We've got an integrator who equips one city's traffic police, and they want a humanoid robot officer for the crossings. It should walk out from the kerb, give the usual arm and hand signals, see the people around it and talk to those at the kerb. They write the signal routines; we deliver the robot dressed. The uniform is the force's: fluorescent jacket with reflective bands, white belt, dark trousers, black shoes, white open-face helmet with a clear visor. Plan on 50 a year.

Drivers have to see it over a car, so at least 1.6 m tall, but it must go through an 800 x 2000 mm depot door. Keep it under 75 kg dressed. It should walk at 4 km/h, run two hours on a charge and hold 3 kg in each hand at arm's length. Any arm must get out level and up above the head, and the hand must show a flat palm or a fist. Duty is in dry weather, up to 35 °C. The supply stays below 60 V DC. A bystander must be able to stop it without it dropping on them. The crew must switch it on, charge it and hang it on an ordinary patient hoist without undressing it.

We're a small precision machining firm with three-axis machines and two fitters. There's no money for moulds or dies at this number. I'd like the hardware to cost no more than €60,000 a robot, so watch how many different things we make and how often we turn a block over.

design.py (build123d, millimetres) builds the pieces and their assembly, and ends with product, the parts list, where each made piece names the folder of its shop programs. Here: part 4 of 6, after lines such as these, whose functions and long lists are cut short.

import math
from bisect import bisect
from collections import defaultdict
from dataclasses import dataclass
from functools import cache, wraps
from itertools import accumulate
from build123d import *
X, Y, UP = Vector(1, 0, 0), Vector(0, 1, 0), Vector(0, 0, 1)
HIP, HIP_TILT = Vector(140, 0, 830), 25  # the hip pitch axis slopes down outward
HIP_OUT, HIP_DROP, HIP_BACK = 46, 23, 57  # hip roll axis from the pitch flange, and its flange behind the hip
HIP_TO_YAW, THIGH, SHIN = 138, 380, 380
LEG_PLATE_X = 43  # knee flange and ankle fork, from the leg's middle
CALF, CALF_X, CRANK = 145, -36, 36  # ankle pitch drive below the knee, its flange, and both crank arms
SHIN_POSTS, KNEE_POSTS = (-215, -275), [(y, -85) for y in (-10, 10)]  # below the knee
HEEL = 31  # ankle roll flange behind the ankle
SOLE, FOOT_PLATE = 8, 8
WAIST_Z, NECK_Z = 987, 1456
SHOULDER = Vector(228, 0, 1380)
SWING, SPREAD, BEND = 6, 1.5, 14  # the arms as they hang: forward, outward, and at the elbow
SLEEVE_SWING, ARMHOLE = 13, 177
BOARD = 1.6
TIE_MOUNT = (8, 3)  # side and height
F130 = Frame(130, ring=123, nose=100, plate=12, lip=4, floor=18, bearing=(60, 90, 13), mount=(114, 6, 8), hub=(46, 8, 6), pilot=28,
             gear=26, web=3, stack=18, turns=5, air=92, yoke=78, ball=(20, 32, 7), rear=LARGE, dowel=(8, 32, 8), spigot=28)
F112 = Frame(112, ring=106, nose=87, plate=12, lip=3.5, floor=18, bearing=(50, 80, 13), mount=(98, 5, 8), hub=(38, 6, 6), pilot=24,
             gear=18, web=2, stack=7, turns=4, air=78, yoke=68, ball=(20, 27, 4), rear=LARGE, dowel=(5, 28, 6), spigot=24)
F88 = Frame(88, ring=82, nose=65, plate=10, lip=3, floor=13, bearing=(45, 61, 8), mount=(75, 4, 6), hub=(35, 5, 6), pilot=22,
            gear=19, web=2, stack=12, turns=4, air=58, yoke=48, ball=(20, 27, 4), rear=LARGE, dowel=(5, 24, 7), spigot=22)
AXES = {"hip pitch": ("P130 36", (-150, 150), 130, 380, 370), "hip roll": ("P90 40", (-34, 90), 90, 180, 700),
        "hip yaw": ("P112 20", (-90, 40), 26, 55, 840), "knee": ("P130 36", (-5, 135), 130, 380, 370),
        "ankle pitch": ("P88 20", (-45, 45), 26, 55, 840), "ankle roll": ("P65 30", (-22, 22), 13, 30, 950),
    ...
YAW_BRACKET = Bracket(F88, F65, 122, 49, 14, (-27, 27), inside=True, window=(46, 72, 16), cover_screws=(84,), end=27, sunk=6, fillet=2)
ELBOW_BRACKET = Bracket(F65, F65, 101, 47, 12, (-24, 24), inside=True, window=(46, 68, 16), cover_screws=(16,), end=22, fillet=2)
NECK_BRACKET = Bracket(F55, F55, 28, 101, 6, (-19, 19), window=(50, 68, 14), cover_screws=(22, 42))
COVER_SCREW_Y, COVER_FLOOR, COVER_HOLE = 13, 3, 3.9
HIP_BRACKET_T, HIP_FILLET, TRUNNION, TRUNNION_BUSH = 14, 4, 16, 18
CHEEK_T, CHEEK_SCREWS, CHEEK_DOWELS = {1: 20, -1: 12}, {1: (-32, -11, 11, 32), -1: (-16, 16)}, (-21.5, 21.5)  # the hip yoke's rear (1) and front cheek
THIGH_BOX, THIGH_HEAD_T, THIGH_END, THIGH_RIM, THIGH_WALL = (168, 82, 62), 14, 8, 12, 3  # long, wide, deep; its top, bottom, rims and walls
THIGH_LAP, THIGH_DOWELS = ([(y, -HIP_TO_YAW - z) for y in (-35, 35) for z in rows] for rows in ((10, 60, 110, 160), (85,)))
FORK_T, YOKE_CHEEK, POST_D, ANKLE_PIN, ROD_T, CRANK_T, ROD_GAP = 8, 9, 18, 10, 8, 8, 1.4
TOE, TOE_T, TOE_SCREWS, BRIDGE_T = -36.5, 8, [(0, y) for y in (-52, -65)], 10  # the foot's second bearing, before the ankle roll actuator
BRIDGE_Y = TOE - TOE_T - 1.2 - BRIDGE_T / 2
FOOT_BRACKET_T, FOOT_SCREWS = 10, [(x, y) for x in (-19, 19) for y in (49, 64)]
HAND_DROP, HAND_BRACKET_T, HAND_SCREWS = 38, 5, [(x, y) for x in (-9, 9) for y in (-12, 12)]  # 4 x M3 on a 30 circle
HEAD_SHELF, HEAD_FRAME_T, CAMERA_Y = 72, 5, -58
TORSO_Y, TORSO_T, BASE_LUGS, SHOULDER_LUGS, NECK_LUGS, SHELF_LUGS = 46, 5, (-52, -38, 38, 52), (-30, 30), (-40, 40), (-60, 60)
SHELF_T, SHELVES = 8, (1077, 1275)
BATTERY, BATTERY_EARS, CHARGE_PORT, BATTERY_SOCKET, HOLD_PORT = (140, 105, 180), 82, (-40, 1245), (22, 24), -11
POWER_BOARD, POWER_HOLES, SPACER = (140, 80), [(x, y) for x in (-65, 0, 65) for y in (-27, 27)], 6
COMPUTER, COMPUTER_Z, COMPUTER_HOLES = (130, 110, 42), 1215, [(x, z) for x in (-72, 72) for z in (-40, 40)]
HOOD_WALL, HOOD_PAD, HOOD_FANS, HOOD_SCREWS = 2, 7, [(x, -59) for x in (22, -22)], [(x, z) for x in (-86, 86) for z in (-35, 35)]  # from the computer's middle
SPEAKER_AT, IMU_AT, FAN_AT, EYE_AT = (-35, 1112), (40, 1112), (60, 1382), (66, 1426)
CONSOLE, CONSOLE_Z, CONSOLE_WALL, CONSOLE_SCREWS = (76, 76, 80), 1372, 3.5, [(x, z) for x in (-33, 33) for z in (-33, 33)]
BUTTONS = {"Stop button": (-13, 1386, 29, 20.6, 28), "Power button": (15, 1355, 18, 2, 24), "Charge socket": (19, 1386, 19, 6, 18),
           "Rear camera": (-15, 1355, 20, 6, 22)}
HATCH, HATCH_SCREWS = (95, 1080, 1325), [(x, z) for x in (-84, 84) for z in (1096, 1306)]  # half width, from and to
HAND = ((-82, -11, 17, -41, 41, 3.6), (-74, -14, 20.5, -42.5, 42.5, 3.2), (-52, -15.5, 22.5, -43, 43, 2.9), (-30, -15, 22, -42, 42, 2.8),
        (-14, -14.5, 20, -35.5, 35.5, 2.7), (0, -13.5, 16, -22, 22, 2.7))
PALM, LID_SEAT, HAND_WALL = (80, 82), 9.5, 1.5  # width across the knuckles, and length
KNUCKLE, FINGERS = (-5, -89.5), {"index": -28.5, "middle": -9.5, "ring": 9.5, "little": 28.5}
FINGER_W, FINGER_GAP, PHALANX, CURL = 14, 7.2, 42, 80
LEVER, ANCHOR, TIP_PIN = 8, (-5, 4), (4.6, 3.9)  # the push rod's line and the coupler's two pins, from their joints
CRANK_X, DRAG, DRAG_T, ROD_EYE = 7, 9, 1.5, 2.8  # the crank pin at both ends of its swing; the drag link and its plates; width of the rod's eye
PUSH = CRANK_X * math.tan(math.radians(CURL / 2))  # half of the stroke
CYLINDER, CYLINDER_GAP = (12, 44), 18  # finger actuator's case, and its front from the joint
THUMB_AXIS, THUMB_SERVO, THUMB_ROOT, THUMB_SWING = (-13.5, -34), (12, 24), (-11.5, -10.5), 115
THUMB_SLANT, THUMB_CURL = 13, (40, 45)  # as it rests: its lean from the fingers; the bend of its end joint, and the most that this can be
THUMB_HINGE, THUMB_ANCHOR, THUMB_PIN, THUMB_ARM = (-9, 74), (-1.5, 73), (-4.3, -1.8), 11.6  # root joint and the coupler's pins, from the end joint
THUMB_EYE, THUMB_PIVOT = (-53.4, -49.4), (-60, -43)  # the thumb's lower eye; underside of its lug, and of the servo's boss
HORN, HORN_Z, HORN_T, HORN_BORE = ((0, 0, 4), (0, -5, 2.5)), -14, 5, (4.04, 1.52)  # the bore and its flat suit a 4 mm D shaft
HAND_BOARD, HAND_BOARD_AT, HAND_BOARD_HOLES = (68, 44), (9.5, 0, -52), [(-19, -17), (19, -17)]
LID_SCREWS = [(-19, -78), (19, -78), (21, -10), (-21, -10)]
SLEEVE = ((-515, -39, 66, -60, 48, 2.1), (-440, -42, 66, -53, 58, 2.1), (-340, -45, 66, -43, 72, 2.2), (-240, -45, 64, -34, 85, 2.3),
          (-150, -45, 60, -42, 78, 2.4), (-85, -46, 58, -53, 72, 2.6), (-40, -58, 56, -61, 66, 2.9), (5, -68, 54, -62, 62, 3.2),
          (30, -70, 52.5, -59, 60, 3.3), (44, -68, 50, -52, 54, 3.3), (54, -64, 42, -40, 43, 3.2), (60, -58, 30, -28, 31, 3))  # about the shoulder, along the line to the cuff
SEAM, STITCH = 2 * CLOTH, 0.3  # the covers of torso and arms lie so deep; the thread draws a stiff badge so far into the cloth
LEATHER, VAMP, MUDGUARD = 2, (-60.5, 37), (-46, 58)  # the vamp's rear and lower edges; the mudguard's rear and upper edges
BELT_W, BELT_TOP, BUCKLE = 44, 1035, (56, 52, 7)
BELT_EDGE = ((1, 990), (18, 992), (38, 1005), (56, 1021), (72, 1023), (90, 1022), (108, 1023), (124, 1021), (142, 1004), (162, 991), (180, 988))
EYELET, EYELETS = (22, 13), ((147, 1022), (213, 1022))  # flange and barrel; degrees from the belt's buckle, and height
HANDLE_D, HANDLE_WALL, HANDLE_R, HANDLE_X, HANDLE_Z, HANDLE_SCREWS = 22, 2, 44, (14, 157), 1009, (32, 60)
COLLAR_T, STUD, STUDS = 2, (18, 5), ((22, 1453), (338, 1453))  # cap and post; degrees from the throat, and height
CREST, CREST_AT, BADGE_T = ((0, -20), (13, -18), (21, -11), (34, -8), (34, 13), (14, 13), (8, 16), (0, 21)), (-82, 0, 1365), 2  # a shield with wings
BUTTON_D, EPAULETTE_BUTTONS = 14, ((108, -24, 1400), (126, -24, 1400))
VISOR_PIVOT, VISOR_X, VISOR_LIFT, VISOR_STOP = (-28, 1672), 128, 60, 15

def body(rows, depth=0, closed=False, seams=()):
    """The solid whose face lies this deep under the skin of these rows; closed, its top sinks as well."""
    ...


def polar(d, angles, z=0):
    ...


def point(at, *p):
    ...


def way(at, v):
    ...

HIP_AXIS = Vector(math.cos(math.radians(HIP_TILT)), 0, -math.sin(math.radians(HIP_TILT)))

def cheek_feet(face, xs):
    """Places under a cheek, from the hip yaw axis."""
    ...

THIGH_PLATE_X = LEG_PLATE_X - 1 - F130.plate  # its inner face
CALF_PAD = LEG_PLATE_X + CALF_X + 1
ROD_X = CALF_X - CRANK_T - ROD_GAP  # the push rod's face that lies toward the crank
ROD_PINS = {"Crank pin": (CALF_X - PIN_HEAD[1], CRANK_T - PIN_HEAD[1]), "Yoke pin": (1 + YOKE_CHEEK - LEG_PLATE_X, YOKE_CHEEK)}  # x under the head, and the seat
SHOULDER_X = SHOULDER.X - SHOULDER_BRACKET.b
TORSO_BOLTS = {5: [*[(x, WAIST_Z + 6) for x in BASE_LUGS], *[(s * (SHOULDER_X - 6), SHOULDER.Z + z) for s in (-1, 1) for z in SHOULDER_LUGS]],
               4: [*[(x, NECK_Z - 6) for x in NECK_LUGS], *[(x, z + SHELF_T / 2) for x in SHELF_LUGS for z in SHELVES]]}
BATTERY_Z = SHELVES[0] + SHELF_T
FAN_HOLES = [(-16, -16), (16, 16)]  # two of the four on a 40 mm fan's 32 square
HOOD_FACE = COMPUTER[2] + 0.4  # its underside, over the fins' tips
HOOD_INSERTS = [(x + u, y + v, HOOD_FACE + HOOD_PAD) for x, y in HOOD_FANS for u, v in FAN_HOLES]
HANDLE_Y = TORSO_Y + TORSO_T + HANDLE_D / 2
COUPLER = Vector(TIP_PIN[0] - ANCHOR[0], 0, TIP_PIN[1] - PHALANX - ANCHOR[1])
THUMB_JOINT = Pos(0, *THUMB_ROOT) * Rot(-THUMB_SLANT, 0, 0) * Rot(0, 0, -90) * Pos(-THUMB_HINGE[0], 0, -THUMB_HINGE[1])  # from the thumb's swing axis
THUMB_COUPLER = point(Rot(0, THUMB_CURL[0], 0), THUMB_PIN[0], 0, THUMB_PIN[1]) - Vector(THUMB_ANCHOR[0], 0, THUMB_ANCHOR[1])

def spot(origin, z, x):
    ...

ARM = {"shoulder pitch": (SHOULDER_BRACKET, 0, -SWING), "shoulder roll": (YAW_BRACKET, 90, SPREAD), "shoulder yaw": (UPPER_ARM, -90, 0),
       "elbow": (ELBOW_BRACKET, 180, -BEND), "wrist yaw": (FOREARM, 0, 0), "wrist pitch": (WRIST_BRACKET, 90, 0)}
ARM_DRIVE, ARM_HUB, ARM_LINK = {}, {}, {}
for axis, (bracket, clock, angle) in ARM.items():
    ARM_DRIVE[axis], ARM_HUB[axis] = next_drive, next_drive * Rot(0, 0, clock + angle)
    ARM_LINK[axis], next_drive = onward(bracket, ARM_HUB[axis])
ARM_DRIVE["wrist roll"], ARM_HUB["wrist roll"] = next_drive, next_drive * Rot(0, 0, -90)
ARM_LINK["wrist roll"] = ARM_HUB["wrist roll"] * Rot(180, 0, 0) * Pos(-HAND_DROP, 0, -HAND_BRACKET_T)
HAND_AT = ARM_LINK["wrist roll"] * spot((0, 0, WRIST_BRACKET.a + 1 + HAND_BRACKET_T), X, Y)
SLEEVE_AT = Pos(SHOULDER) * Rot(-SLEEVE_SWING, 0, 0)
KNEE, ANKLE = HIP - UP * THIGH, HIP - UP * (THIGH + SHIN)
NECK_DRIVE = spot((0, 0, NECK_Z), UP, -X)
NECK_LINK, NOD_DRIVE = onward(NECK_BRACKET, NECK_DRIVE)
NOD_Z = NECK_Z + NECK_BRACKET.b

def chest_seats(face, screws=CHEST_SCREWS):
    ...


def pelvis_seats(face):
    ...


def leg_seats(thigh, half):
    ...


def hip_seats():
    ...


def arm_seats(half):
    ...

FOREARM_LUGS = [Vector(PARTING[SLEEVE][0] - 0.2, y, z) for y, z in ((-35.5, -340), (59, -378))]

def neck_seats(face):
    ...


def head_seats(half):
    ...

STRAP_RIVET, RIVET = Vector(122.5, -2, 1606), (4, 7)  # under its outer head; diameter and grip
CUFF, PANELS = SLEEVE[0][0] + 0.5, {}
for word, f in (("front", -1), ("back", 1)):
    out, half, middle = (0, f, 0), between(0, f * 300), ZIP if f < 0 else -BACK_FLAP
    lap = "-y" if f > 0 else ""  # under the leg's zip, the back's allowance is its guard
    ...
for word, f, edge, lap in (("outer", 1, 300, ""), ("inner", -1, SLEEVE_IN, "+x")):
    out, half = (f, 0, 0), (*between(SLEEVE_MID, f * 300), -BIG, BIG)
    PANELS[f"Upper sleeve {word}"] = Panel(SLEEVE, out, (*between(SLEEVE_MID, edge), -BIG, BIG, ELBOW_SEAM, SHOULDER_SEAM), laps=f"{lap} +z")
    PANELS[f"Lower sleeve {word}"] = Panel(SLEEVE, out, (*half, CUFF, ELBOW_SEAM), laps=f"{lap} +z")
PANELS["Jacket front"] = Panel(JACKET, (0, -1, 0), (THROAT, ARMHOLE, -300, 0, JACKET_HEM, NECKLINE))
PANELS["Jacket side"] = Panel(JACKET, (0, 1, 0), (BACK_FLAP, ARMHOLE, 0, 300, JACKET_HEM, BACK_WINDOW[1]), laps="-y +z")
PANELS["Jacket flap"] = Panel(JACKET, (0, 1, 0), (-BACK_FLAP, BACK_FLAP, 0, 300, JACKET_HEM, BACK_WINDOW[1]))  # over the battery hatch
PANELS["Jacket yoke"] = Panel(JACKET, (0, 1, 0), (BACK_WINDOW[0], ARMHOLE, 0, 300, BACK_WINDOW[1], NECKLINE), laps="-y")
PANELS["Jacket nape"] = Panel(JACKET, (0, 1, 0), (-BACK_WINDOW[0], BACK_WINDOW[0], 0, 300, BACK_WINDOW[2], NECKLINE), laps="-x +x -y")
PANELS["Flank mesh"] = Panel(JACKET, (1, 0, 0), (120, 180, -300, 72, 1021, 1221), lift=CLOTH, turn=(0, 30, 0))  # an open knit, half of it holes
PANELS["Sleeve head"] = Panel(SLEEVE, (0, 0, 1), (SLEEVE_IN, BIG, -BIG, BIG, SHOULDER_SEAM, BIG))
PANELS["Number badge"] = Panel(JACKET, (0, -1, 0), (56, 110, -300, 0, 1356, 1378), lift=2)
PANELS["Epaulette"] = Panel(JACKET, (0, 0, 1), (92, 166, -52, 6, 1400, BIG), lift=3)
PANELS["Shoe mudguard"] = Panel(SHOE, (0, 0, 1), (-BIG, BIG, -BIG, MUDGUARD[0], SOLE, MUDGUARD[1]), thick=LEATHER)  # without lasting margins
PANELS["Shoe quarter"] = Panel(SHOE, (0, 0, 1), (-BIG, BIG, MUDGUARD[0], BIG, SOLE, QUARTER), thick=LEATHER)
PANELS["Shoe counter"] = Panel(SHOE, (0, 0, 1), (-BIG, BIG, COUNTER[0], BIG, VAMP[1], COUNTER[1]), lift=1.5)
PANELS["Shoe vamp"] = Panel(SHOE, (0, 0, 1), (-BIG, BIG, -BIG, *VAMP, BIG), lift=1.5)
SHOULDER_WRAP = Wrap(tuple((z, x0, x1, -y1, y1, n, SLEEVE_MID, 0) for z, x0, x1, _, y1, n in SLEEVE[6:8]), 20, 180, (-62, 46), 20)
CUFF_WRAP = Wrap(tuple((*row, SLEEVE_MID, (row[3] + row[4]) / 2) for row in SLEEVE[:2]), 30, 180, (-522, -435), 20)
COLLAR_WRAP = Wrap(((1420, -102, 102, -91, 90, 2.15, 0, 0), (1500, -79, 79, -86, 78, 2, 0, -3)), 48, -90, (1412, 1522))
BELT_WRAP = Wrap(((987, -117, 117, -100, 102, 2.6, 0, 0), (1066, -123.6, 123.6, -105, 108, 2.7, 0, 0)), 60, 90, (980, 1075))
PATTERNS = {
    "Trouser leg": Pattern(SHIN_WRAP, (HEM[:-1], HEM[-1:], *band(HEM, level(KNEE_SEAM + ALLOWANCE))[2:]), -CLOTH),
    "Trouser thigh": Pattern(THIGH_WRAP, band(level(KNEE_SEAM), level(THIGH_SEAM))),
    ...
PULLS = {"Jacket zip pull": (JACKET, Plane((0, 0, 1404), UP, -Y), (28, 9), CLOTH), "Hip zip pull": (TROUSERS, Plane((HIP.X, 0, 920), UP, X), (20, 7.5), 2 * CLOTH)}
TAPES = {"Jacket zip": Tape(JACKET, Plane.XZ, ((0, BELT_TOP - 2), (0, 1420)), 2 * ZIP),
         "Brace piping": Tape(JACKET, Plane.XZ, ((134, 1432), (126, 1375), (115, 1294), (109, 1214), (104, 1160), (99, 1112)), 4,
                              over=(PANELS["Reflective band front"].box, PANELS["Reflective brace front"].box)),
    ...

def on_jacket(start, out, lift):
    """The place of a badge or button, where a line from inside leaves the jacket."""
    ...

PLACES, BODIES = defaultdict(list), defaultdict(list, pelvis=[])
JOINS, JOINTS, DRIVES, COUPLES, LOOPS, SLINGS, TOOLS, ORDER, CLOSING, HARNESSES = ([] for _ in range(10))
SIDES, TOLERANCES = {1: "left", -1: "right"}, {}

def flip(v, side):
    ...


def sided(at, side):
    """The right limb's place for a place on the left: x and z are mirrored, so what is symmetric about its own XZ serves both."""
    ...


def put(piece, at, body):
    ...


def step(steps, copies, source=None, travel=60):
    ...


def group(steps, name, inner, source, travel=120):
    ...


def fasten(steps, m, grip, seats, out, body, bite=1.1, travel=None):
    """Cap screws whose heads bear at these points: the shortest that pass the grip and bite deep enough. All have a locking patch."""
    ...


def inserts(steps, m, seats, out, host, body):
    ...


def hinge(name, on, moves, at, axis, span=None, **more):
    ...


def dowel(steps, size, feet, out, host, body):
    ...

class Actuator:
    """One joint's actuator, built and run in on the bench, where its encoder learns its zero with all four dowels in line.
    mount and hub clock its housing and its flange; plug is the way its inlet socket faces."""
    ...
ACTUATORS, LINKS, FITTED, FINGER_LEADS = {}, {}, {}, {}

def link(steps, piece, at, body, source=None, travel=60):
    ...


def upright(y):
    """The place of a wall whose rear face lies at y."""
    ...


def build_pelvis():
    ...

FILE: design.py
def build_leg(side):
    word = SIDES[side]
    hip, yoke, thigh, shin, crank, rod, ankle, foot = (f"{word} {n}" for n in ("hip", "hip yoke", "thigh", "shin", "crank", "rod", "ankle", "foot"))
    there, out = (lambda origin, z, x: sided(spot(origin, z, x), side)), X * side
    seats = lambda points: [flip(p, side) for p in points]
    pitch = ACTUATORS[f"{word} hip pitch"]
    bracket = link(bench := [], f"Hip bracket {word}", pitch.hub * Pos(-HIP_BACK, 0, 0), hip)
    dowel(bench, (TRUNNION, 28), seats([HIP - Y * (HIP_BACK - HIP_BRACKET_T)]), -Y, bracket, hip)
    group(ORDER, f"{word} hip bracket", bench, pitch.out, 60)
    pitch.bolt_flange(ORDER, HIP_BRACKET_T)

    behind, below, bench = HIP + Y * HIP_BACK, HIP - UP * HIP_TO_YAW, []
    roll = Actuator("hip roll", side, spot(behind, -Y, UP), spot(behind, -Y, HIP_AXIS), -UP, hip, yoke, rides=True, centre=HIP)
    JOINTS[-2]["axis"], JOINTS[-1]["axis"] = -Y * side, Y * side  # outward counts positive
    yaw = Actuator("hip yaw", side, spot(below, -UP, -Y), spot(below, -UP, -Y), Y, yoke, thigh)
    feet = lambda face, xs, z: seats(below + p + UP * z for p in cheek_feet(face, xs))
    cheek = link(bench, "Hip cheek rear", there(behind + Y, Y, UP), yoke)
    dowel(bench, (6, 14), feet(1, CHEEK_DOWELS, F112.plate + 9), -UP, cheek, yoke)
    link(bench, "Hip yoke", there(below + UP, UP, -Y), yoke, -UP)
    fasten(bench, 6, F112.plate - 6, feet(1, CHEEK_SCREWS[1], 7), -UP, yoke, 2)
    roll.steps, lid = roll.steps[:-2], roll.steps[-2:]  # its cap goes on once the cable from the hip pitch actuator is through
    yaw.into_link(bench)
    roll.into_link(bench)
    group(ORDER, f"{word} hip yoke", bench, Y, 200)
    roll.bolt_flange(ORDER, HIP_BRACKET_T)
    ORDER.extend(lid)
    at, bench = there(HIP - Y * (HIP_BACK + 1), -Y, UP), []
    cheek = link(bench, "Hip cheek front", at, yoke)
    JOINS.append([step(bench, put("Hip bush", at, yoke), Y, 20), cheek, "press"])
    group(ORDER, f"{word} front cheek", bench, -Y, 40)
    fasten(ORDER, 6, F112.plate - 6, feet(-1, CHEEK_SCREWS[-1], 7), -UP, yoke, 2)

    shroud = lambda steps, name, half: cover(steps, f"{name} cover {'outer' if half > 0 else 'inner'} {word}", Pos(), f"{word} {name.lower()}",
                                             seats(leg_seats(name == "Thigh", half)), out * half)
    box = link(bench := [], "Thigh head", there(below + X * THIGH_PLATE_X, -X, -UP), thigh)
    dowel(bench, (6, 14), seats(HIP + (THIGH_PLATE_X - 8, y, z) for y, z in THIGH_DOWELS), out, box, thigh)
    shroud(bench, "Thigh", -1)
    group(ORDER, f"{word} thigh box", bench, -UP)
    yaw.bolt_flange(ORDER, THIGH_HEAD_T)
    at, limb = spot(KNEE + X * LEG_PLATE_X, X, UP), []
    knee = Actuator("knee", side, at, at, UP, thigh, shin, centre=KNEE)
    link(limb, "Thigh plate", sided(at * Pos(0, 0, -1) * Rot(180, 0, 0), side), thigh)
    knee.into_link(limb)
    link(limb, "Shin plate", sided(at, side), shin, out)
    knee.bolt_flange(limb, F130.plate - 6)
    posts = [*[(0, z) for z in SHIN_POSTS], *KNEE_POSTS]
    step(limb, [put("Shin post", there(KNEE + (LEG_PLATE_X, y, z), -X, UP), shin) for y, z in posts], -out, 20)
    fasten(limb, 6, F130.plate - 6, seats(KNEE + (LEG_PLATE_X + F130.plate - 6, y, z) for y, z in posts), out, shin, 1.5)

    def rod_pin(steps, name, z, lever, body):
        JOINS.append([step(steps, put(name, there(KNEE + (ROD_PINS[name][0], -CRANK, -z), -X, UP), body), out, 30), lever, "press"])

    calf, bench = KNEE + (CALF_X, 0, -CALF), []
    lift = Actuator("ankle pitch", side, spot(calf, -X, UP), spot(calf, -X, -Y), UP - Y, shin, crank)
    link(bench, "Calf plate", there(calf + X, X, UP), shin)
    lift.into_link(bench)
    lever = link(pinned := [], "Ankle crank", lift.hub, crank)
    rod_pin(pinned, "Crank pin", CALF, lever, crank)
    group(bench, crank, pinned, -out, 30)
    lift.bolt_flange(bench, CRANK_T / 2 - 0.5)
    group(limb, f"{word} calf", bench, Y)
    fasten(limb, 6, F88.plate, seats(KNEE + (CALF_X + 1, y, z) for y, z in KNEE_POSTS), -out, shin, 1.5)

    # The ankle: the crank's drive pitches the yoke through a parallelogram, and the yoke holds the roll actuator.
    at, bench = spot(ANKLE + Y * HEEL, Y, UP), []
    tilt = Actuator("ankle roll", side, at, at, UP, ankle, foot, centre=ANKLE)
    cross = link(bench, "Ankle yoke", there(ANKLE + Y * (HEEL - 1), -X, -Y), ankle)
    for s in (-1, 1):
        JOINS.append([step(bench, put("Ankle pin", there(ANKLE + X * s * (LEG_PLATE_X - 10), X * s, UP), ankle), out * s), cross, "press"])
    rod_pin(bench, "Yoke pin", SHIN, cross, ankle)
    tilt.into_link(bench)
    JOINS.append([step(limb, put("Ankle bush", there(ANKLE + X * LEG_PLATE_X, X, UP), shin), -out, 20), LINKS["Shin plate", shin], "press"])
    group(limb, f"{word} ankle", bench, [out * -15, UP * -100])
    bench = []
    fork = link(bench, "Fork plate", there(KNEE - X * LEG_PLATE_X, -X, UP), shin)
    JOINS.append([step(bench, put("Ankle bush", there(ANKLE - X * LEG_PLATE_X, -X, UP), shin), out, 20), fork, "press"])
    group(limb, f"{word} fork", bench, -out, 30)
    fasten(limb, 6, FORK_T - 3 + CALF_PAD + F88.plate, seats(KNEE + (3 - LEG_PLATE_X - FORK_T, 0, z) for z in SHIN_POSTS), -out, shin, 1.1)

    bench, floor = [], Pos(side * ANKLE.X, 0, 0)
    plate = link(bench, "Foot plate", floor * Pos(0, 0, SOLE), foot)
    link(bench, "Foot bracket", there((ANKLE.X, HEEL, SOLE + FOOT_PLATE), Y, UP), foot, UP)
    toe = link(bench, "Toe bracket", there((ANKLE.X, TOE, SOLE + FOOT_PLATE), -Y, UP), foot, UP)
    fasten(bench, 5, FOOT_BRACKET_T, [point(floor, x, y, SOLE + FOOT_PLATE + FOOT_BRACKET_T) for x, y in FOOT_SCREWS + TOE_SCREWS], UP, foot)
    JOINS.append([step(bench, put("Ankle pin", there(ANKLE + Y * TOE, -Y, UP), foot), -Y, 25), toe, "press"])
    sole = step(bench, put("Sole", floor, foot), -UP)
    quarter = link(shoe := [], "Shoe quarter", floor, foot)
    mudguard = link(shoe, "Shoe mudguard", floor, foot, -Y)
    JOINS.extend([link(shoe, name, floor, foot, UP), under, "sew"] for name, under in (("Shoe vamp", mudguard), ("Shoe counter", quarter)))
    JOINS.extend([[mudguard, quarter, "sew"], *([piece, sole, "glue"] for piece in (plate, quarter, mudguard))])
    group(bench, f"{word} shoe", shoe, UP)
    group(limb, f"{word} foot", bench, [Y * 3.2, UP * -100])
    tilt.bolt_flange(limb, FOOT_BRACKET_T)
    at, bench = there(ANKLE + Y * (BRIDGE_Y + BRIDGE_T / 2), -Y, UP), []
    bridge = link(bench, "Ankle bridge", at, ankle)
    JOINS.append([step(bench, put("Ankle bush", at, ankle), Y, 20), bridge, "press"])
    group(limb, f"{word} bridge", bench, [Y * -10, UP * 40, Y * -60])
    for s in (-1, 1):
        fasten(limb, 5, YOKE_CHEEK - 5, seats([ANKLE + (s * (LEG_PLATE_X - 6), BRIDGE_Y, 0)]), out * s, ankle, 1.5)

    eyes, bench = [KNEE + (ROD_X, -CRANK, -z) for z in (SHIN, CALF)], []
    bar = link(bench, "Push rod", there(eyes[0], -X, UP), rod)
    for eye in eyes:
        JOINS.append([step(bench, put("Ankle bush", there(eye, -X, UP), rod), out, 20), bar, "press"])
    group(limb, f"{word} push rod", bench, -out, 30)
    for eye, pin, body in zip(eyes, ("Yoke pin", "Crank pin"), (ankle, crank)):
        clip = step(limb, put("Circlip", there(eye - X * (ROD_T + 0.25), -X, UP), body), -out, 20)
        JOINS.append([clip, f"{pin}-{len(PLACES[pin])}", "snap"])
    hinge(f"{word} ankle hinge", shin, ankle, flip(ANKLE, side), -X, AXES["ankle pitch"][1])
    hinge(f"{word} rod eye", crank, rod, flip(eyes[1], side), X)
    LOOPS.append({"between": [rod, ankle], "at": flip(eyes[0], side), "axis": X})

    shroud(limb, "Shin", -1)
    group(ORDER, f"{word} leg", limb, out, 150)
    fasten(ORDER, 6, F130.plate - 6, seats(HIP + (LEG_PLATE_X - 7, y, z) for y, z in THIGH_LAP), out, thigh, 1.5)
    for name in ("Thigh", "Shin"):
        shroud(CLOSING, name, 1)
    cover(CLOSING, f"Hip cover {word}", Pos(), yoke, seats(hip_seats()), -Y)

def build_torso():
    front, back = -TORSO_Y - TORSO_T, TORSO_Y + TORSO_T
    bolts = lambda face, m, places: fasten(ORDER, m, TORSO_T, [(x, face * back, z) for x, z in places], Y * face, "torso", 1.5)
    link(ORDER, "Torso back plate", upright(back), "torso", Y)
    bolts(1, 5, TORSO_BOLTS[5][:4])
    for z in SHELVES:
        link(ORDER, "Shelf", Pos(0, 0, z), "torso", -Y, 120)
        bolts(1, 4, [(x, z + SHELF_T / 2) for x in SHELF_LUGS])
    deck = SHELVES[1] + SHELF_T
    step(ORDER, [put("Spacer", Pos(x, y, deck), "torso") for x, y in POWER_HOLES], UP)
    link(ORDER, "Power board", Pos(0, 0, deck + SPACER), "torso", [UP * 4, Y * -110])
    fasten(ORDER, 3, SPACER + BOARD, [(x, y, deck + SPACER + BOARD) for x, y in POWER_HOLES], UP, "torso")
    for side, word in SIDES.items():
        at, bench = spot((SHOULDER_X, 0, SHOULDER.Z), X, UP), []
        drive = Actuator("shoulder pitch", side, at, ARM_HUB["shoulder pitch"], UP - Y * 0.6, "torso", f"{word} shoulder", -SWING, centre=SHOULDER)
        link(bench, "Shoulder plate", sided(at * Pos(0, 0, -1) * Rot(180, 0, 0), side), "torso")
        drive.into_link(bench)
        group(ORDER, f"{word} shoulder drive", bench, -Y)
        bolts(1, 5, [(side * (SHOULDER_X - 6), SHOULDER.Z + z) for z in SHOULDER_LUGS])
    bench = []
    link(bench, "Neck plate", NECK_DRIVE * Pos(0, 0, -1) * Rot(180, 0, 0), "torso")
    Actuator("neck yaw", 0, NECK_DRIVE, NECK_DRIVE, -X, "torso", "neck").into_link(bench)
    group(ORDER, "neck drive", bench, UP)
    bolts(1, 4, TORSO_BOLTS[4][:2])
    for s in (-1, 1):
        x, z = s * EYE_AT[0], EYE_AT[1]
        step(ORDER, put("Lifting eye", spot((x, back, z), Y, X), "torso"), Y)
        step(ORDER, put("Nut M8", spot((x, TORSO_Y, z), -Y, X), "torso"), -Y, 20)
        LINKS["Fan", s] = step(ORDER, put("Fan", spot((s * FAN_AT[0], back, FAN_AT[1]), Y, X), "torso"), Y)
        fasten(ORDER, 3, 10, [(s * FAN_AT[0] + u, back + 10, FAN_AT[1] + v) for u, v in FAN_HOLES], Y, "torso")
    bench, panel_y = [], back + CONSOLE[2]
    link(bench, "Console", spot((0, back, CONSOLE_Z), Y, -X), "torso")
    for name, (x, z, *_) in BUTTONS.items():
        link(bench, name, spot((x, panel_y, z), Y, X), "torso", Y)
        step(bench, put("Button nut", spot((x, panel_y - CONSOLE_WALL, z), -Y, X), "torso"), -Y, 30)
    group(ORDER, "console", bench, Y)
    fasten(ORDER, 3, COVER_FLOOR, [(x, back + COVER_FLOOR, CONSOLE_Z + z) for x, z in CONSOLE_SCREWS], Y, "torso", travel=90)
    link(ORDER, "Torso front plate", upright(-TORSO_Y), "torso", -Y)
    for m, places in TORSO_BOLTS.items():
        bolts(-1, m, places)
    link(ORDER, "Computer", spot((0, front, COMPUTER_Z), -Y, X), "torso", -Y)
    fasten(ORDER, 4, 3, [(x, front - 3, COMPUTER_Z + z) for x, z in COMPUTER_HOLES], -Y, "torso")
    for piece, (x, z) in (("Loudspeaker", SPEAKER_AT), ("Inertial sensor", IMU_AT)):
        link(ORDER, piece, spot((x, front, z), -Y, X), "torso", -Y)
        fasten(ORDER, 3, 3, [(x + s * 25, front - 3, z) for s in (-1, 1)], -Y, "torso")
    at, bench = spot((0, front, COMPUTER_Z), -Y, X), []
    seats = [point(at, *p) for p in HOOD_INSERTS]
    inserts(bench, 3, seats, -Y, link(bench, "Computer hood", at, "torso"), "torso")
    for side, place in zip(SIDES, HOOD_FANS):
        LINKS["Computer fan", side] = step(bench, put("Fan", at * Pos(*place, HOOD_FACE + HOOD_PAD), "torso"), -Y)
    fasten(bench, 3, 10, [p - Y * 10 for p in seats], -Y, "torso")
    group(ORDER, "hood", bench, -Y)
    fasten(ORDER, 3, COVER_FLOOR, [point(at, *p, COVER_FLOOR) for p in HOOD_SCREWS], -Y, "torso", travel=60)
    for side in SIDES:
        step(bench := [], put("Handle", spot((0, 0, HANDLE_Z), UP, X * side), "torso"))
        step(bench, [put("Handle plug", spot((side * HANDLE_X[0], face * HANDLE_Y, HANDLE_Z), X * side, Y), "torso") for face in (-1, 1)], X * -side)
        group(ORDER, f"{SIDES[side]} handle", bench, X * side, 100)
        for face in (-1, 1):
            step(ORDER, [put("Lock nut M6", spot((side * x, face * TORSO_Y, HANDLE_Z), Y * -face, UP), "torso") for x in HANDLE_SCREWS], UP, 30)
            fasten(ORDER, 6, HANDLE_D + TORSO_T, [(side * x, face * (back + HANDLE_D), HANDLE_Z) for x in HANDLE_SCREWS], Y * face, "torso")
    z = BATTERY_Z + BATTERY[2] / 2
    link(ORDER, "Battery", spot((0, back, z), Y, -X), "torso", Y, 120)
    fasten(ORDER, 4, 5, [(s * BATTERY_EARS, back + 5, z) for s in (-1, 1)], Y, "torso")


def build_digit(name, at, side, palm, host, first, curl=0, most=CURL):
    """A screw actuator in the host, whose rod curls the first link through a drag link. at: the joint, on the left; curl: as it rests.
    Gives that link, the steps that put the drive together, and the step that pins the drive to the link."""
    at, rod, drag, body = sided(at, side), f"{name} rod", f"{name} drag link", f"{name} link"
    across, along, drive, pinning = way(at, Y), way(at, UP), [], []

    def pins(angle):
        crank = point(Rot(0, angle, 0), CRANK_X, 0, PUSH)
        return crank, Vector(LEVER, 0, crank.Z + math.sqrt(DRAG ** 2 - (LEVER - crank.X) ** 2))

    crank, eye = pins(curl)
    case, ram = put("Finger actuator", at * Pos(LEVER, 0, CYLINDER_GAP), palm), put("Finger actuator rod", at * Pos(eye), rod)
    JOINS.append([case, host, "glue"])
    FINGER_LEADS[name] = case, at * Pos(LEVER - 2, 0, CYLINDER_GAP + CYLINDER[1])
    JOINTS.append({"name": f"{name} stroke", "type": "slide", "on": palm, "moves": rod, "at": point(at, eye), "axis": -along,
                   "range": [eye.Z - pins(end)[1].Z for end in (0, most)]})
    hinge(name, palm, body, at.position, across, (-curl, most - curl))
    hinge(f"{name} rod eye", rod, drag, point(at, eye), across)
    LOOPS.append({"between": [drag, body], "at": point(at, crank), "axis": across})
    DRIVES.append({"joint": f"{name} stroke", "by": [case, ram], "rated": 105, "peak": 150, "speed": 12, "brake": True})  # no brake, but a screw that locks itself
    plates = [put("Drag plate", at * spot(crank + Y * y, Y, eye - crank), drag) for y in (-3, 3 - DRAG_T)]
    step(drive, [case, ram])
    step(drive, plates, -along, 20)
    cross_pin(drive, "Drag pin 2x6", at * Pos(eye), drag, *plates)
    cross_pin(pinning, "Drag pin 2x14", at * Pos(crank), drag, *plates)
    return put(first, at * Rot(0, curl, 0), body), drive, pinning


def cross_pin(steps, piece, at, body, *hosts):
    """Pressed in along y until its middle lies at this place."""
    pin = put(piece, at * Pos(0, -int(piece.split("x")[-1]) / 2, 0) * Rot(-90, 0, 0), body)
    step(steps, pin, way(at, Y), 25)
    JOINS.extend([pin, host, "press"] for host in hosts)


def build_finger(steps, name, knuckle, side, hand, palm):
    phalanx, drive, pinning = build_digit(name, knuckle, side, hand, palm, "Finger link")
    at, body, end, coupler = sided(knuckle, side), f"{name} link", f"{name} tip", f"{name} coupler"
    across, along, middle = way(at, Y), way(at, UP), at * Pos(0, 0, -PHALANX)
    nail = step(inner := [], put("Fingertip", middle, end))
    step(inner, put("Finger coupler", at * spot((ANCHOR[0], -0.75, ANCHOR[1]), Y, COUPLER), coupler), along)
    cross_pin(inner, "Pin 2x6", middle * Pos(TIP_PIN[0], 0, TIP_PIN[1]), end, nail)
    step(bench := [], phalanx)
    group(bench, end, inner, way(at, COUPLER.normalized()), 70)
    cross_pin(bench, "Pin 3x14", middle, body, phalanx)
    group(bench, f"{name} drive", drive, along, 60)
    group(steps, name, bench + pinning, way(at, X), 40)
    hinge(f"{name} middle joint", body, end, middle.position, across)
    hinge(f"{name} anchor", hand, coupler, point(at, ANCHOR[0], 0, ANCHOR[1]), across)
    LOOPS.append({"between": [coupler, end], "at": point(middle, TIP_PIN[0], 0, TIP_PIN[1]), "axis": across})


def build_thumb(steps, name, joint, side, base):
    """One actuator bends both joints: the coupler ties the tip to the base."""
    at, swing, body, end, coupler = sided(joint, side), f"{name} base", f"{name} root", f"{name} link", f"{name} coupler"
    across, along, (root, anchor) = way(at, Y), way(at, UP), (at * Pos(x, 0, z) for x, z in (THUMB_HINGE, THUMB_ANCHOR))
    hinge(f"{name} root joint", swing, body, root.position, across)
    hinge(f"{name} anchor", swing, coupler, anchor.position, across)
    phalanx = link(bench := [], "Thumb link", at, body)
    nail, drive, pinning = build_digit(name, joint, side, body, phalanx, "Thumb tip", *THUMB_CURL)
    step(inner := [], nail)
    step(inner, put("Thumb coupler", anchor * spot((0, -0.75, 0), Y, THUMB_COUPLER), coupler), along)
    cross_pin(inner, "Pin 2x14", anchor * Pos(THUMB_COUPLER), end, nail)
    group(bench, f"{name} drive", drive, along, 90)
    group(bench, f"{name} tip", inner, -along, 90)
    bench.extend(pinning)
    cross_pin(bench, "Pin 3x18", at, body, phalanx)
    group(steps, name, bench, way(at, X), 40)
    cross_pin(steps, "Pin 2x10", anchor, swing, base)
    cross_pin(steps, "Pin 3x18", root, body, phalanx)
    LOOPS.append({"between": [coupler, end], "at": point(anchor, THUMB_COUPLER), "axis": across})


def build_hand(side, steps):
    word = SIDES[side]
    at, hand, thumb = sided(HAND_AT, side), f"{word} hand", f"{word} thumb base"
    here = lambda *p: flip(point(HAND_AT, *p), side)
    back, up, across = way(at, X), way(at, UP), flip(way(HAND_AT, Y), side)
    palm = link(steps, f"Palm {word}", at, hand)
    inserts(steps, 3, [here(x, y, 0) for x, y in HAND_SCREWS], up, palm, hand)
    for finger, y in FINGERS.items():
        build_finger(steps, f"{word} {finger} finger", HAND_AT * Pos(KNUCKLE[0], y, KNUCKLE[1]), side, hand, palm)
    for piece, (x, z) in (("Knuckle pin", (0, 0)), ("Anchor pin", ANCHOR)):
        pin = put(piece, Location(Plane(here(KNUCKLE[0] + x, -PALM[0] / 2, KNUCKLE[1] + z), z_dir=across)), hand)
        JOINS.append([step(steps, pin, across, 90), palm, "press"])
    root, bench = HAND_AT * Pos(*THUMB_AXIS, 0), []
    servo, shaft = (put(piece, sided(root * Pos(0, 0, -15) * Rot(0, 0, 90 - 90 * side), side), body) for piece, body in (("Thumb servo", hand), ("Thumb servo shaft", thumb)))
    step(steps, [servo, shaft], up)
    base = link(bench, "Thumb base", hub := sided(root * Rot(0, 0, 90 - 90 * side), side), thumb)
    horn = step(bench, put("Thumb horn", hub * Pos(0, 0, HORN_Z), thumb), across, 30)
    build_thumb(bench, f"{word} thumb", root * THUMB_JOINT, side, base)
    group(steps, thumb, bench, [up * 5.5, across * -60])
    step(steps, put("Spacer", sided(root * Pos(0, 0, THUMB_PIVOT[1] - SPACER), side), hand), [back * -30])
    JOINS.append([step(steps, put("Pin 3x20", sided(root * Pos(0, 0, THUMB_PIVOT[0]), side), hand), [up * -29, back * -30]), palm, "press"])
    JOINS.extend([[servo, palm, "glue"], [horn, base, "glue"], [horn, shaft, "glue"]])  # the flat drives; retaining compound takes up its play
    hinge(f"{word} thumb swing", hand, thumb, flip(root.position, side), -up * side, (0, THUMB_SWING))
    DRIVES.append({"joint": f"{word} thumb swing", "by": [servo, shaft], "rated": 0.3, "peak": 0.6, "speed": 130})
    FINGER_LEADS[f"{word} thumb swing"] = servo, spot(here(THUMB_AXIS[0] + 3.5, THUMB_AXIS[1] + 4.9, -20), across, back)
    board = spot(here(*HAND_BOARD_AT), back, up.cross(back))
    link(steps, "Hand board", board, hand, back)
    step(steps, [put("Tapping screw", board * Pos(u, v, BOARD), hand) for u, v in HAND_BOARD_HOLES], back, 20)
    link(steps, f"Hand back {word}", at, hand, back)
    step(steps, [put("Tapping screw", Location(Plane(here(LID_SEAT + 1.6, y, z), z_dir=back)), hand) for y, z in LID_SCREWS], back, 20)
    link(steps, "Hand bracket", sided(ARM_LINK["wrist roll"], side), hand, up)
    fasten(steps, 3, HAND_BRACKET_T, [here(x, y, HAND_BRACKET_T) for x, y in HAND_SCREWS], up, hand)
    TOOLS.append({"on": palm, "at": here(HAND[2][1], 0, -65), "payload_kg": 3})


# Each arm axis: the link that it moves, that link's bracket, and the way its inlet socket faces, in its own frame
ARM_PARTS = {"shoulder pitch": ("shoulder", "Shoulder bracket", None), "shoulder roll": ("shoulder yoke", "Yaw bracket", 150),
             "shoulder yaw": ("upper arm", "Upper arm frame", 180), "elbow": ("elbow link", "Elbow bracket", 180),
             "wrist yaw": ("forearm", "Forearm frame", 180), "wrist pitch": ("wrist", "Wrist bracket {}", 180), "wrist roll": ("hand", None, 205)}


def build_arm(side):
    """The shoulder is built on the torso; the rest on the bench, and then bolted to the shoulder roll flange."""
    word, axes, limb = SIDES[side], list(ARM_PARTS), []
    drive = ACTUATORS[f"{word} shoulder pitch"]
    for axis, following in zip(axes, axes[1:]):
        b, (body, piece, _), (moved, _, plug) = ARM[axis][0], ARM_PARTS[axis], ARM_PARTS[following]
        at, steps = ARM_DRIVE[following], ORDER if axis == "shoulder pitch" else limb
        held = Actuator(following, side, at, ARM_HUB[following], way(at, polar(2, [plug])[0]), f"{word} {body}", f"{word} {moved}",
                        ARM[following][2] if following in ARM else 0, centre=None if "yaw" in following else point(at, 0, 0, -b.a - 1))
        bench = [] if b.inside else steps
        link(bench, piece.format(word), sided(ARM_LINK[axis], side), f"{word} {body}", None if b.inside else drive.out)
        if b.inside:
            held.into_link(bench)
            group(steps, f"{word} {body}", bench, drive.out)
        if axis != "shoulder roll":
            drive.bolt_flange(steps, b.thick)
        if not b.inside:
            held.into_link(steps)
        drive = held

    def shroud(steps, piece, axis, seats, out):
        at = ARM_LINK[axis]
        cover(steps, f"{piece} {word}", sleeve_at(side), f"{word} {ARM_PARTS[axis][0]}", [flip(point(at, p), side) for p in seats], flip(way(at, out), side))

    down, roll = flip(way(HAND_AT, -UP), side), ACTUATORS[f"{word} shoulder roll"]
    build_hand(side, bench := [])
    group(limb, f"{word} hand", bench, [drive.out * 4, down * 80])
    drive.bolt_flange(limb, HAND_BRACKET_T)
    fore, lugs = f"{word} elbow link", [flip(point(SLEEVE_AT, p), side) for p in FOREARM_LUGS]
    shroud(limb, "Forearm cover outer", "elbow", ELBOW_BRACKET.cover_seats(), -UP)
    inserts(limb, 3, lugs, X * -side, LINKS[f"Forearm cover outer {word}", fore], fore)
    cover(limb, f"Forearm cover inner {word}", sleeve_at(side), fore, lugs, X * -side)
    shroud(limb, "Upper arm cover inner", "shoulder yaw", arm_seats(-1), X)
    group(ORDER, f"{word} arm", limb, [roll.out * 8, X * side * 150])
    roll.bolt_flange(ORDER, YAW_BRACKET.thick - YAW_BRACKET.sunk)
    shroud(CLOSING, "Upper arm cover outer", "shoulder yaw", arm_seats(1), -X)
    shroud(CLOSING, "Shoulder cover", "shoulder roll", YAW_BRACKET.cover_seats(), -UP)


def cover(steps, piece, at, body, seats, out, source=None):
    link(steps, piece, at, body, source or out, 100)
    fasten(steps, 3, COVER_FLOOR, [p + out * COVER_FLOOR for p in seats], out, body, travel=140)


def build_head():
    link(ORDER, "Neck bracket", NECK_LINK, "neck", UP)
    ACTUATORS["neck yaw"].bolt_flange(ORDER, NECK_BRACKET.thick)
    nod = Actuator("neck pitch", 0, NOD_DRIVE, NOD_DRIVE, -UP, "neck", "head", centre=UP * NOD_Z)
    nod.into_link(ORDER)
    shelf, bench = NOD_Z + HEAD_SHELF, []
    frame = link(bench, "Head frame", NOD_DRIVE * Rot(0, 180, 0) * Pos(-HEAD_SHELF, 0, -HEAD_FRAME_T), "head")
    link(bench, "Camera", Pos(0, CAMERA_Y, shelf), "head", UP)
    fasten(bench, 3, HEAD_FRAME_T, [(s * 22.5, CAMERA_Y, shelf - HEAD_FRAME_T) for s in (-1, 1)], -UP, "head", 1)
    JOINS.append([link(bench, "Face display", Pos(0, -70, shelf), "head", -Y), frame, "glue"])
    group(ORDER, "head frame", bench, X)
    nod.bolt_flange(ORDER, HEAD_FRAME_T)
    for face, word in ((-1, "front"), (1, "back")):
        cover(ORDER, f"Neck cover {word}", Pos(0, 0, NECK_Z), "neck", [p + UP * NECK_Z for p in neck_seats(face)], X, Y * face)


def sleeve_at(side):
    return Pos(flip(SHOULDER, side)) * Rot(-SLEEVE_SWING, 0, 0)


def fit_covers():
    for face, word in ((-1, "front"), (1, "back")):
        cover(ORDER, f"Pelvis cover {word}", Pos(), "pelvis", pelvis_seats(face), Y * face)
        cover(ORDER, f"Torso cover {word}", Pos(), "torso", chest_seats(face), Y * face)
    cover(ORDER, "Battery hatch", Pos(), "torso", chest_seats(1, HATCH_SCREWS), Y)
    for half, word in SIDES.items():
        cover(ORDER, f"Head shell {word}", Pos(), "head", head_seats(half), X * half)
    JOINS.append([link(ORDER, "Face window", Pos(), "head", -Y), LINKS["Head shell left", "head"], "glue"])


UNHANDED = ("Calf zip", "Thigh zip", "Hip zip", "Hip zip pull", "Side binding", "Underarm tape", "Flank tab", "Shoulder badge",
            "Shoulder reflector")  # turned half round on the right


class Garment:
    """Sewn on the bench, and put on with its zips open."""

    def __init__(self):
        self.steps, self.hardware, self.copies = [], [], {}

    def add(self, name, side, at, body, onto, how="sew", folds=(), source=None):
        piece = f"{name} {SIDES[side]}" if side else name
        copy = self.copies[piece] = put(name, at * Rot(0, 0, 90 - 90 * side), body) if name in UNHANDED else put(piece, at, body)
        step(self.steps, copy, source and flip(Vector(source), side or 1), 12)
        if source is None:
            self.steps[-1]["in_place"] = "wound"  # laid along its seam as it is sewn
        JOINS.extend([copy, self.copies.get(other) or self.copies[f"{other} {SIDES[side]}"], how] for other in onto)
        if folds:
            SLINGS.append([copy, *((folds, body) if isinstance(folds, str) else folds)])
        return copy

    def cloth(self, name, side, body, *onto, folds=()):
        on_arm = PATTERNS[name].wrap in (SHOULDER_WRAP, CUFF_WRAP) if name in PATTERNS else (PANELS.get(name) or TAPES[name]).rows is SLEEVE
        return self.add(name, side, sleeve_at(side) if on_arm else Pos(), body, onto, folds=folds, source=PANELS[name].out if name in PANELS else None)

    def fitting(self, name, at, onto, how="sew"):
        self.add(name, 0, at, "torso", [onto], how, source=way(at, UP))
        self.hardware.append(self.steps.pop())

    def pull(self, name, side, body):
        self.add(f"{name} pull", side, Pos(), body, [name], source=PULLS[f"{name} pull"][1].z_dir)

    def put_on(self, name, body, taped):
        ORDER.extend([{"group": name, "steps": self.steps}, {"put": [f"@{name}"], "in_place": "opened"}, *self.hardware])
        JOINS.extend([self.copies[panel], LINKS[under, body], "glue"] for panel, under in taped)  # hook-and-loop tape, which comes off again


def both(name):
    return [f"{name} {word}" for word in SIDES.values()]


def fit_trousers():
    """They hang from the waistband alone: the legs lie loose round the covers, and the hems ride up as the knees bend."""
    g, faces = Garment(), ("front", "back")
    g.cloth("Waistband front", 0, "pelvis")
    g.cloth("Waistband back", 0, "pelvis", "Waistband front")
    for side, word in SIDES.items():
        hip, yoke, thigh, shin = (f"{word} {name}" for name in ("hip", "hip yoke", "thigh", "shin"))
        g.cloth("Trouser top back", side, hip, "Waistband back", folds=("pelvis", yoke))
        g.cloth("Trouser top front", side, hip, "Waistband front", "Trouser top back", folds=("pelvis", yoke))
        for face in faces:
            g.cloth(f"Hip cap {face}", side, hip, f"Trouser top {face}", folds=yoke)
        g.cloth("Trouser thigh", side, thigh, "Trouser top front", "Trouser top back", folds=(hip, yoke))
        g.cloth("Trouser leg", side, shin, "Trouser thigh", folds=thigh)
        for face, ending in zip(faces, ("", " back")):
            g.cloth(f"Hip panel{ending}", side, yoke, "Trouser thigh", f"Hip cap {face}", folds=(hip, thigh))
            g.cloth(f"Knee panel{ending}", side, shin, "Trouser leg", folds=thigh)
        g.cloth("Hip pad", side, yoke, "Trouser top front", "Hip panel", folds=hip)
        g.cloth("Knee pad", side, shin, "Trouser leg")
        # One zip closes each leg from hip to hem; it is drawn as three lengths
        g.cloth("Hip zip", side, hip, "Hip cap front", "Hip cap back", folds=yoke)
        g.cloth("Thigh zip", side, yoke, "Trouser thigh", "Hip cap front", "Hip cap back", folds=(hip, thigh))
        g.cloth("Calf zip", side, shin, "Trouser leg", folds=thigh)
        g.pull("Hip zip", side, hip)
    for face in faces:
        g.cloth(f"Fly tape {face}", 0, "pelvis", f"Waistband {face}", *both(f"Trouser top {face}"))
    for side, word in SIDES.items():
        g.cloth("Groin flash", side, f"{word} hip", "Trouser top front", folds="pelvis")
        g.cloth("Groin band", side, f"{word} hip", "Groin flash", "Fly tape front", folds="pelvis")
    g.put_on("trousers", "pelvis", [(f"Waistband {face}", f"Pelvis cover {face}") for face in faces])


def fit_flap():
    """It has no seam with the jacket, and peels off for a change of battery."""
    g = Garment()
    g.cloth("Jacket flap", 0, "torso")
    g.cloth("Reflective band back", 0, "torso", "Jacket flap")
    group(ORDER, "flap", g.steps, Y, 40)
    JOINS.append([g.copies["Jacket flap"], LINKS["Battery hatch", "torso"], "glue"])  # hook-and-loop tape


def fit_jacket():
    """The sleeves are set in, and fast to no link of the arm: they slide up it and turn round it as it moves."""
    g = Garment()
    g.cloth("Jacket nape", 0, "torso")
    for side in SIDES:
        for name, *onto in (("Jacket side",), ("Jacket yoke", "Jacket side", "Jacket nape"), ("Jacket front", "Jacket side", "Jacket yoke")):
            g.cloth(name, side, "torso", *onto)
    for name, *onto in (("Jacket zip", *both("Jacket front")), ("Number badge", "Jacket front left")):
        g.cloth(name, 0, "torso", *onto)
    g.add("Crest badge", 0, on_jacket(CREST_AT, -Y, -STITCH), "torso", ["Jacket front right"], source=-Y)
    g.pull("Jacket zip", 0, "torso")
    for side, word in SIDES.items():
        shoulder, yoke, upper, fore = (f"{word} {name}" for name in ("shoulder", "shoulder yoke", "upper arm", "elbow link"))
        JOINS.append([link(ORDER, f"Shoulder pad {word}", sleeve_at(side), shoulder, UP), ACTUATORS[f"{word} shoulder roll"].housing, "glue"])
        for name, *onto in (("Flank mesh", "Jacket front", "Jacket side"), ("Reflective band front", "Jacket front"),
                            ("Reflective brace front", "Jacket front"), ("Reflective brace back", "Jacket yoke"), ("Epaulette", "Jacket front"),
                            ("Brace piping", "Jacket front"), ("Yoke piping", "Jacket front"), ("Flank piping", "Flank mesh"), ("Flank tape", "Flank mesh"),
                            ("Side binding", "Jacket front"), ("Underarm tape", "Jacket front"), ("Epaulette bar inner", "Epaulette"),
                            ("Epaulette bar outer", "Epaulette")):
            g.cloth(name, side, "torso", *onto)
        for name, body in (("Lower sleeve", fore), ("Upper sleeve", yoke)):
            g.cloth(f"{name} inner", side, body, folds=upper)
            g.cloth(f"{name} outer", side, body, f"{name} inner", folds=upper)
            g.cloth(f"{name} tape", side, body, f"{name} outer", folds=upper)
        g.cloth("Sleeve head", side, shoulder, "Upper sleeve inner", "Upper sleeve outer", folds=("torso", yoke))
        g.cloth("Elbow piping", side, upper, *(f"{name} sleeve {part}" for name in ("Upper", "Lower") for part in ("inner", "outer", "tape")))
        g.cloth("Shoulder badge", side, yoke, "Sleeve head", "Upper sleeve outer", folds=shoulder)
        g.cloth("Shoulder reflector", side, yoke, "Sleeve head", folds=shoulder)
        g.cloth("Sleeve patch", side, yoke, "Upper sleeve outer")
        for name in ("Cuff band", "Cuff"):
            g.cloth(name, side, fore, "Lower sleeve outer")
        g.add("Armhole gusset", side, Pos(), "torso", ["Jacket front", "Jacket yoke", "Sleeve head", "Upper sleeve inner"], folds=yoke)
        for at in EPAULETTE_BUTTONS:
            g.fitting("Epaulette button", on_jacket(flip(Vector(at), side), UP, PANELS["Epaulette"].lift), f"Epaulette {word}")
    g.cloth("Collar", 0, "torso", *both("Jacket front"), "Jacket nape")
    g.cloth("Belt", 0, "torso", *both("Flank mesh"))  # tacked on where it rides over the handles
    g.cloth("Belt loop", 0, "torso", "Belt")
    g.fitting("Belt buckle", BELT_WRAP.fitting(0, BELT_EDGE[0][1] + BELT_W / 2, LEATHER), "Belt")
    for side, stud, eyelet in zip(SIDES, STUDS, EYELETS):
        g.cloth("Flank tab", side, "torso", "Belt")
        g.fitting("Collar stud", COLLAR_WRAP.fitting(*stud, COLLAR_T), "Collar", "crimp")
        g.fitting("Belt eyelet", BELT_WRAP.fitting(*eyelet, LEATHER), "Belt", "stake")
    g.put_on("jacket", "torso", [(panel, "Torso cover back") for panel in both("Jacket side")])


def fit_helmet():
    (y, z), bench = VISOR_PIVOT, []
    shell, strap = link(bench, "Helmet", Pos(), "head"), link(bench, "Chin strap", Pos(), "head", -UP, 120)
    for s in SIDES:
        rivet = step(bench, put("Rivet", spot(flip(STRAP_RIVET, s), X * s, UP), "head"), X * s, 15)
        JOINS.extend([rivet, other, "stake"] for other in (shell, strap))
    for piece, source in (("Helmet liner", -UP), ("Cheek pad left", -X), ("Cheek pad right", X), ("Helmet vent left", UP), ("Helmet vent right", UP),
                          ("Visor slider", X), ("Helmet trim", Y), ("Helmet edging", -Y)):
        JOINS.append([link(bench, piece, Pos(), "head", source, 40), shell, "glue"])
    for s in SIDES:
        inserts(bench, 4, [(s * VISOR_X, y, z)], X * s, shell, "head")
    visor = step(bench, put("Visor", Pos(), "visor"), -Y, 200)
    for s in SIDES:
        rub = step(bench, put("Friction washer", spot((s * (VISOR_X + 3.7), y, z), X * s, UP), "head"), X * s)
        step(bench, put("Visor pivot", spot((s * VISOR_X, y, z), X * s, UP), "head"), X * s)
        fasten(bench, 4, 5, [(s * (VISOR_X + 5), y, z)], X * s, "head")
    hinge("visor", "head", "visor", (0, y, z), -X, (0, VISOR_LIFT), holds_by=[rub, visor])
    group(ORDER, "helmet", bench, UP, 250)
    JOINS.append([LINKS["Helmet liner", "head"], LINKS["Head shell left", "head"], "glue"])  # hook-and-loop tape


build_pelvis()
for side in SIDES:
    build_leg(side)
build_torso()
for side in SIDES:
    build_arm(side)
build_head()
ORDER.extend(CLOSING)
fit_covers()
fit_trousers()
fit_flap()
fit_jacket()
fit_helmet()


# ---------------------------------------------------------------- wiring
# VBAT     battery, 39.6 V, 40 A, and 120 A for a second: its own leads and XT90 to the power board's rear edge, behind the hatch.
#          The power button, held for 3 s, works the main switch inside it. While the computer drives HOLD, the battery only passes the press on,
#          as OFF: the computer crouches, and then lets go. It is charged in place at 8 A, from the socket on the console.
# VM3-VM8  39.6 V behind the power board's two switches in series. Each needs one contact of the stop button and one enable line of the computer.
#          The computer sees the stop at once and crouches; 2 s later both switches open, whatever it does. It reads each switch back before a new start.
#          Slow fuses: 20 A to each leg, on three pairs of wires; 10 A to the waist and each arm, on two pairs; 2 A to the neck. They pass three times that for a step.
#          Each branch runs with its CAN pair from driver board to driver board, through the hollow shafts. There its wires lie loose in a bore
#          coated with PTFE, so that each twists by itself. A driver board takes its motor's three phase pins directly, and reads both encoder
#          rings without a cable. The joints have no brakes: without power the robot sinks.
# VS       each large driver board, behind a slow 6.3 A fuse: the small boards in the ankle and below the shoulder, on two pairs of AWG22 and two
#          4 A contacts to each pole. The computer holds the mean current of each such chain under that; the hand has a 1 A fuse of its own.
# +12V     power board, 4 A, not cut by the stop button: computer with its two fans, stop circuit, and the back's two fans behind a 0.5 A fuse.
# +8V      each hand board, 2 A: six servos with their own sensors, on a serial line.
# +5V      computer, 1.5 A: both cameras and the inertial sensor, on USB. The computer also drives the loudspeaker. The face display ends the neck's branch.
@dataclass(frozen=True)
class Tie:
    """A tie mount: its seat on a link, the way the cable runs over it, and the way its top faces."""
    seat: tuple
    along: Vector
    up: Vector
    on: str = ""
    after: str = ""


CAN_PAIR = [("CANH", "AWG26 flex PTFE yellow", 0.1), ("CANL", "AWG26 flex PTFE green", 0.1)]  # twisted together, and drawn side by side


def bus(pairs, size, amps, rail="VM"):
    return [*[(rail, f"{size} flex PTFE red", round(amps / pairs, 1)), ("GND", f"{size} flex PTFE black", round(amps / pairs, 1))] * pairs, *CAN_PAIR]


TAP_AMPS = 6.3
LEG_BUS, SHOULDER_BUS, NECK_BUS = bus(3, "AWG18", 20), bus(2, "AWG20", 10), bus(1, "AWG24", 2)
ARM_BUS, TAPPED_BUS = bus(2, "AWG22", TAP_AMPS), bus(2, "AWG22", TAP_AMPS, "VS>VM")
# The Micro-Fit sockets' nets from pin 1 on, and what their contacts for AWG18 are rated for
INLET_PINS, ONWARD_PINS, CONTACT_AMPS = "VM VM GND CANH VM GND GND CANL".split(), "VM VM GND CANH VS VM GND GND CANL VS".split(), 8.5
SMALL_PINS, SMALL_CONTACT = "VM VM GND GND CANH CANL".split(), {"amps": 4, "mm2": 0.5}  # and those of the Pico-Lock 2.0 sockets, for AWG22
SAFETY_PINS = "STOP_A STOP_B ENABLE_A ENABLE_B SENSE_A SENSE_B".split()
SERVO_LEAD = [("+8V", "AWG32 PTFE grey", 0.3), ("GND", "AWG32 PTFE black", 0.3), ("TX", "AWG32 PTFE black", 0.01), ("RX", "AWG32 PTFE black", 0.01)]
USB_CORES = [["+5V", "1", "1", "red", 0.5], ["D-", "2", "2", "white", 0.01], ["D+", "3", "3", "green", 0.01], ["GND", "4", "4", "black", 0.5]]
BRANCH_BUS = {"J3": 1, "J4": 2, "J5": 3, "J6": 3, "J7": 4, "J8": 4}
SIDE_TIES = (1235, 1120)  # heights at which the cables beside the battery are tied
STUB = 5.8  # from a large board's onward plug to the tie on its cable guide
FREE = {"Battery lead": [120], "Charge lead": [180], "Stop lead": [130], "Power button lead": [120], "Hold lead": [85, 170], "Rear camera lead": [110, 170], "Computer fan lead": [80],
        "Fan lead": [75], "Waist feed": [130, 120, 115], "Computer feed": [95], "Bus cable": [90], "Safety cable": [90], "Loudspeaker lead": [27],
        "Sensor lead": [29], "Neck feed": [140], "Display cable": [7, 83, 105], "Neck loom": [23, 180, 90, 62, 245, 80],
        "Leg loom": [130, 140, 148, 120, 235, 48, 65], "Hip roll cable": [STUB, 185, 200, STUB], "Hip yaw cable": [105], "Knee cable": [STUB, 175, 120],
        "Ankle pitch cable": [STUB, 155, 90], "Ankle roll cable": [115, 65, 125], "Arm feed": [150, 95], "Shoulder roll cable": [STUB, 132, 55],
        "Shoulder yaw cable": [STUB, 130, 41], "Elbow cable": [7, 120, 65], "Wrist yaw cable": [7, 100, 35], "Wrist pitch cable": [7, 105, 60],
        "Wrist roll cable": [7, 90, 50], "Hand cable": [7, 80, 99], "Index finger lead": [24], "Middle finger lead": [24], "Ring finger lead": [24],
        "Little finger lead": [24], "Thumb servo lead": [80], "Thumb lead": [35, 58]}  # free lengths, from plug to tie to plug


def bundle_radius(wires):
    return next((r for kind, r in ((LEG_BUS * 2, 3.8), (LEG_BUS, 2.7), (SHOULDER_BUS, 1.9), (ARM_BUS, 1.6), (TAPPED_BUS, 1.6)) if wires == kind), 1.4)


def tied(tie, wires):
    """The hold on a tie mount, which is stuck on as soon as its link is in place."""
    if tie.on not in FITTED:  # a cable guide has a bar of its own
        return {"tie": tie.on, "at": tie.seat + tie.up * bundle_radius(wires), "along": tie.along, "after": tie.after or tie.on}
    steps, fitted, body = FITTED[tie.on]
    copy = put("Tie mount", spot(tie.seat, tie.up, tie.along), body)
    steps.insert(steps.index(fitted) + 1, {"put": [copy], "from": tie.up, "travel": 6})
    JOINS.append([copy, tie.on, "glue"])
    return {"tie": copy, "at": tie.seat + tie.up * (TIE_MOUNT[1] + bundle_radius(wires)), "along": tie.along}


def pinout(end):
    """The nets of a Micro-Fit or Pico-Lock socket; other sockets take their wires in order."""
    board, ref = end.get("board", ""), end.get("ref")
    if board.startswith("Driver board large"):
        return INLET_PINS if ref == "J1" else ONWARD_PINS
    if board.startswith("Driver board small") or board.startswith("Hand board") and ref == "J1":
        return SMALL_PINS
    return INLET_PINS if board.startswith("Power board") and ref in list(BRANCH_BUS)[:-1] else None


def with_rating(end, wires):
    return end | ({"amps": CONTACT_AMPS} if wires is LEG_BUS else SMALL_CONTACT if pinout(end) is SMALL_PINS else {})


def pins_at(end, wires):
    if not (nets := pinout(end)):
        return range(1, len(wires) + 1)
    free = {net: iter([pin for pin, other in enumerate(nets, 1) if other == net]) for net in nets}
    return [next(free[next(name for name in net.split(">") if name in free)]) for net, *_ in wires]


def straight_through(wires, start, end, names="ab"):
    return [[net, f"{names[0]}.{a}", f"{names[1]}.{b}", size, amps] for (net, size, amps), a, b in zip(wires, pins_at(start, wires), pins_at(end, wires))]


def usb_cable(start, end):
    return {"kind": "4x0.05 screened robot cable", "d": 2.2, "from": start, "to": end, "cores": USB_CORES}

def harness(name, side, start, route, end, wires, after, cover="twisted"):
    """One run from plug to plug. The route lists its holds, and the points where the fitter leads it. What passes a hollow shaft has no cover."""
    lengths, holds = iter(FREE[name]), {}
    run = ["a", next(lengths)]
    for stop in route:
        if isinstance(stop, Tie):
            holds[key := f"h{len(holds) + 1}"] = tied(stop, wires)
            run += [key, next(lengths)]
        else:
            run.append(Vector(stop))
    if wires is USB_CORES:
        content = {"runs": [[*run, "b"]], "cables": [usb_cable("a", "b")]}
    else:
        content = {"runs": [{"via": [*run, "b"], "cover": cover} if cover else [*run, "b"]], "wires": straight_through(wires, start, end)}
    start, end = (with_rating(plug, wires) for plug in (start, end))
    HARNESSES.append({"name": f"{name} {SIDES[side]}" if side else name, "after": after, "ends": {"a": start, "b": end}, "holds": holds, **content})


def socket(board, ref):
    return {"board": board, "ref": ref}
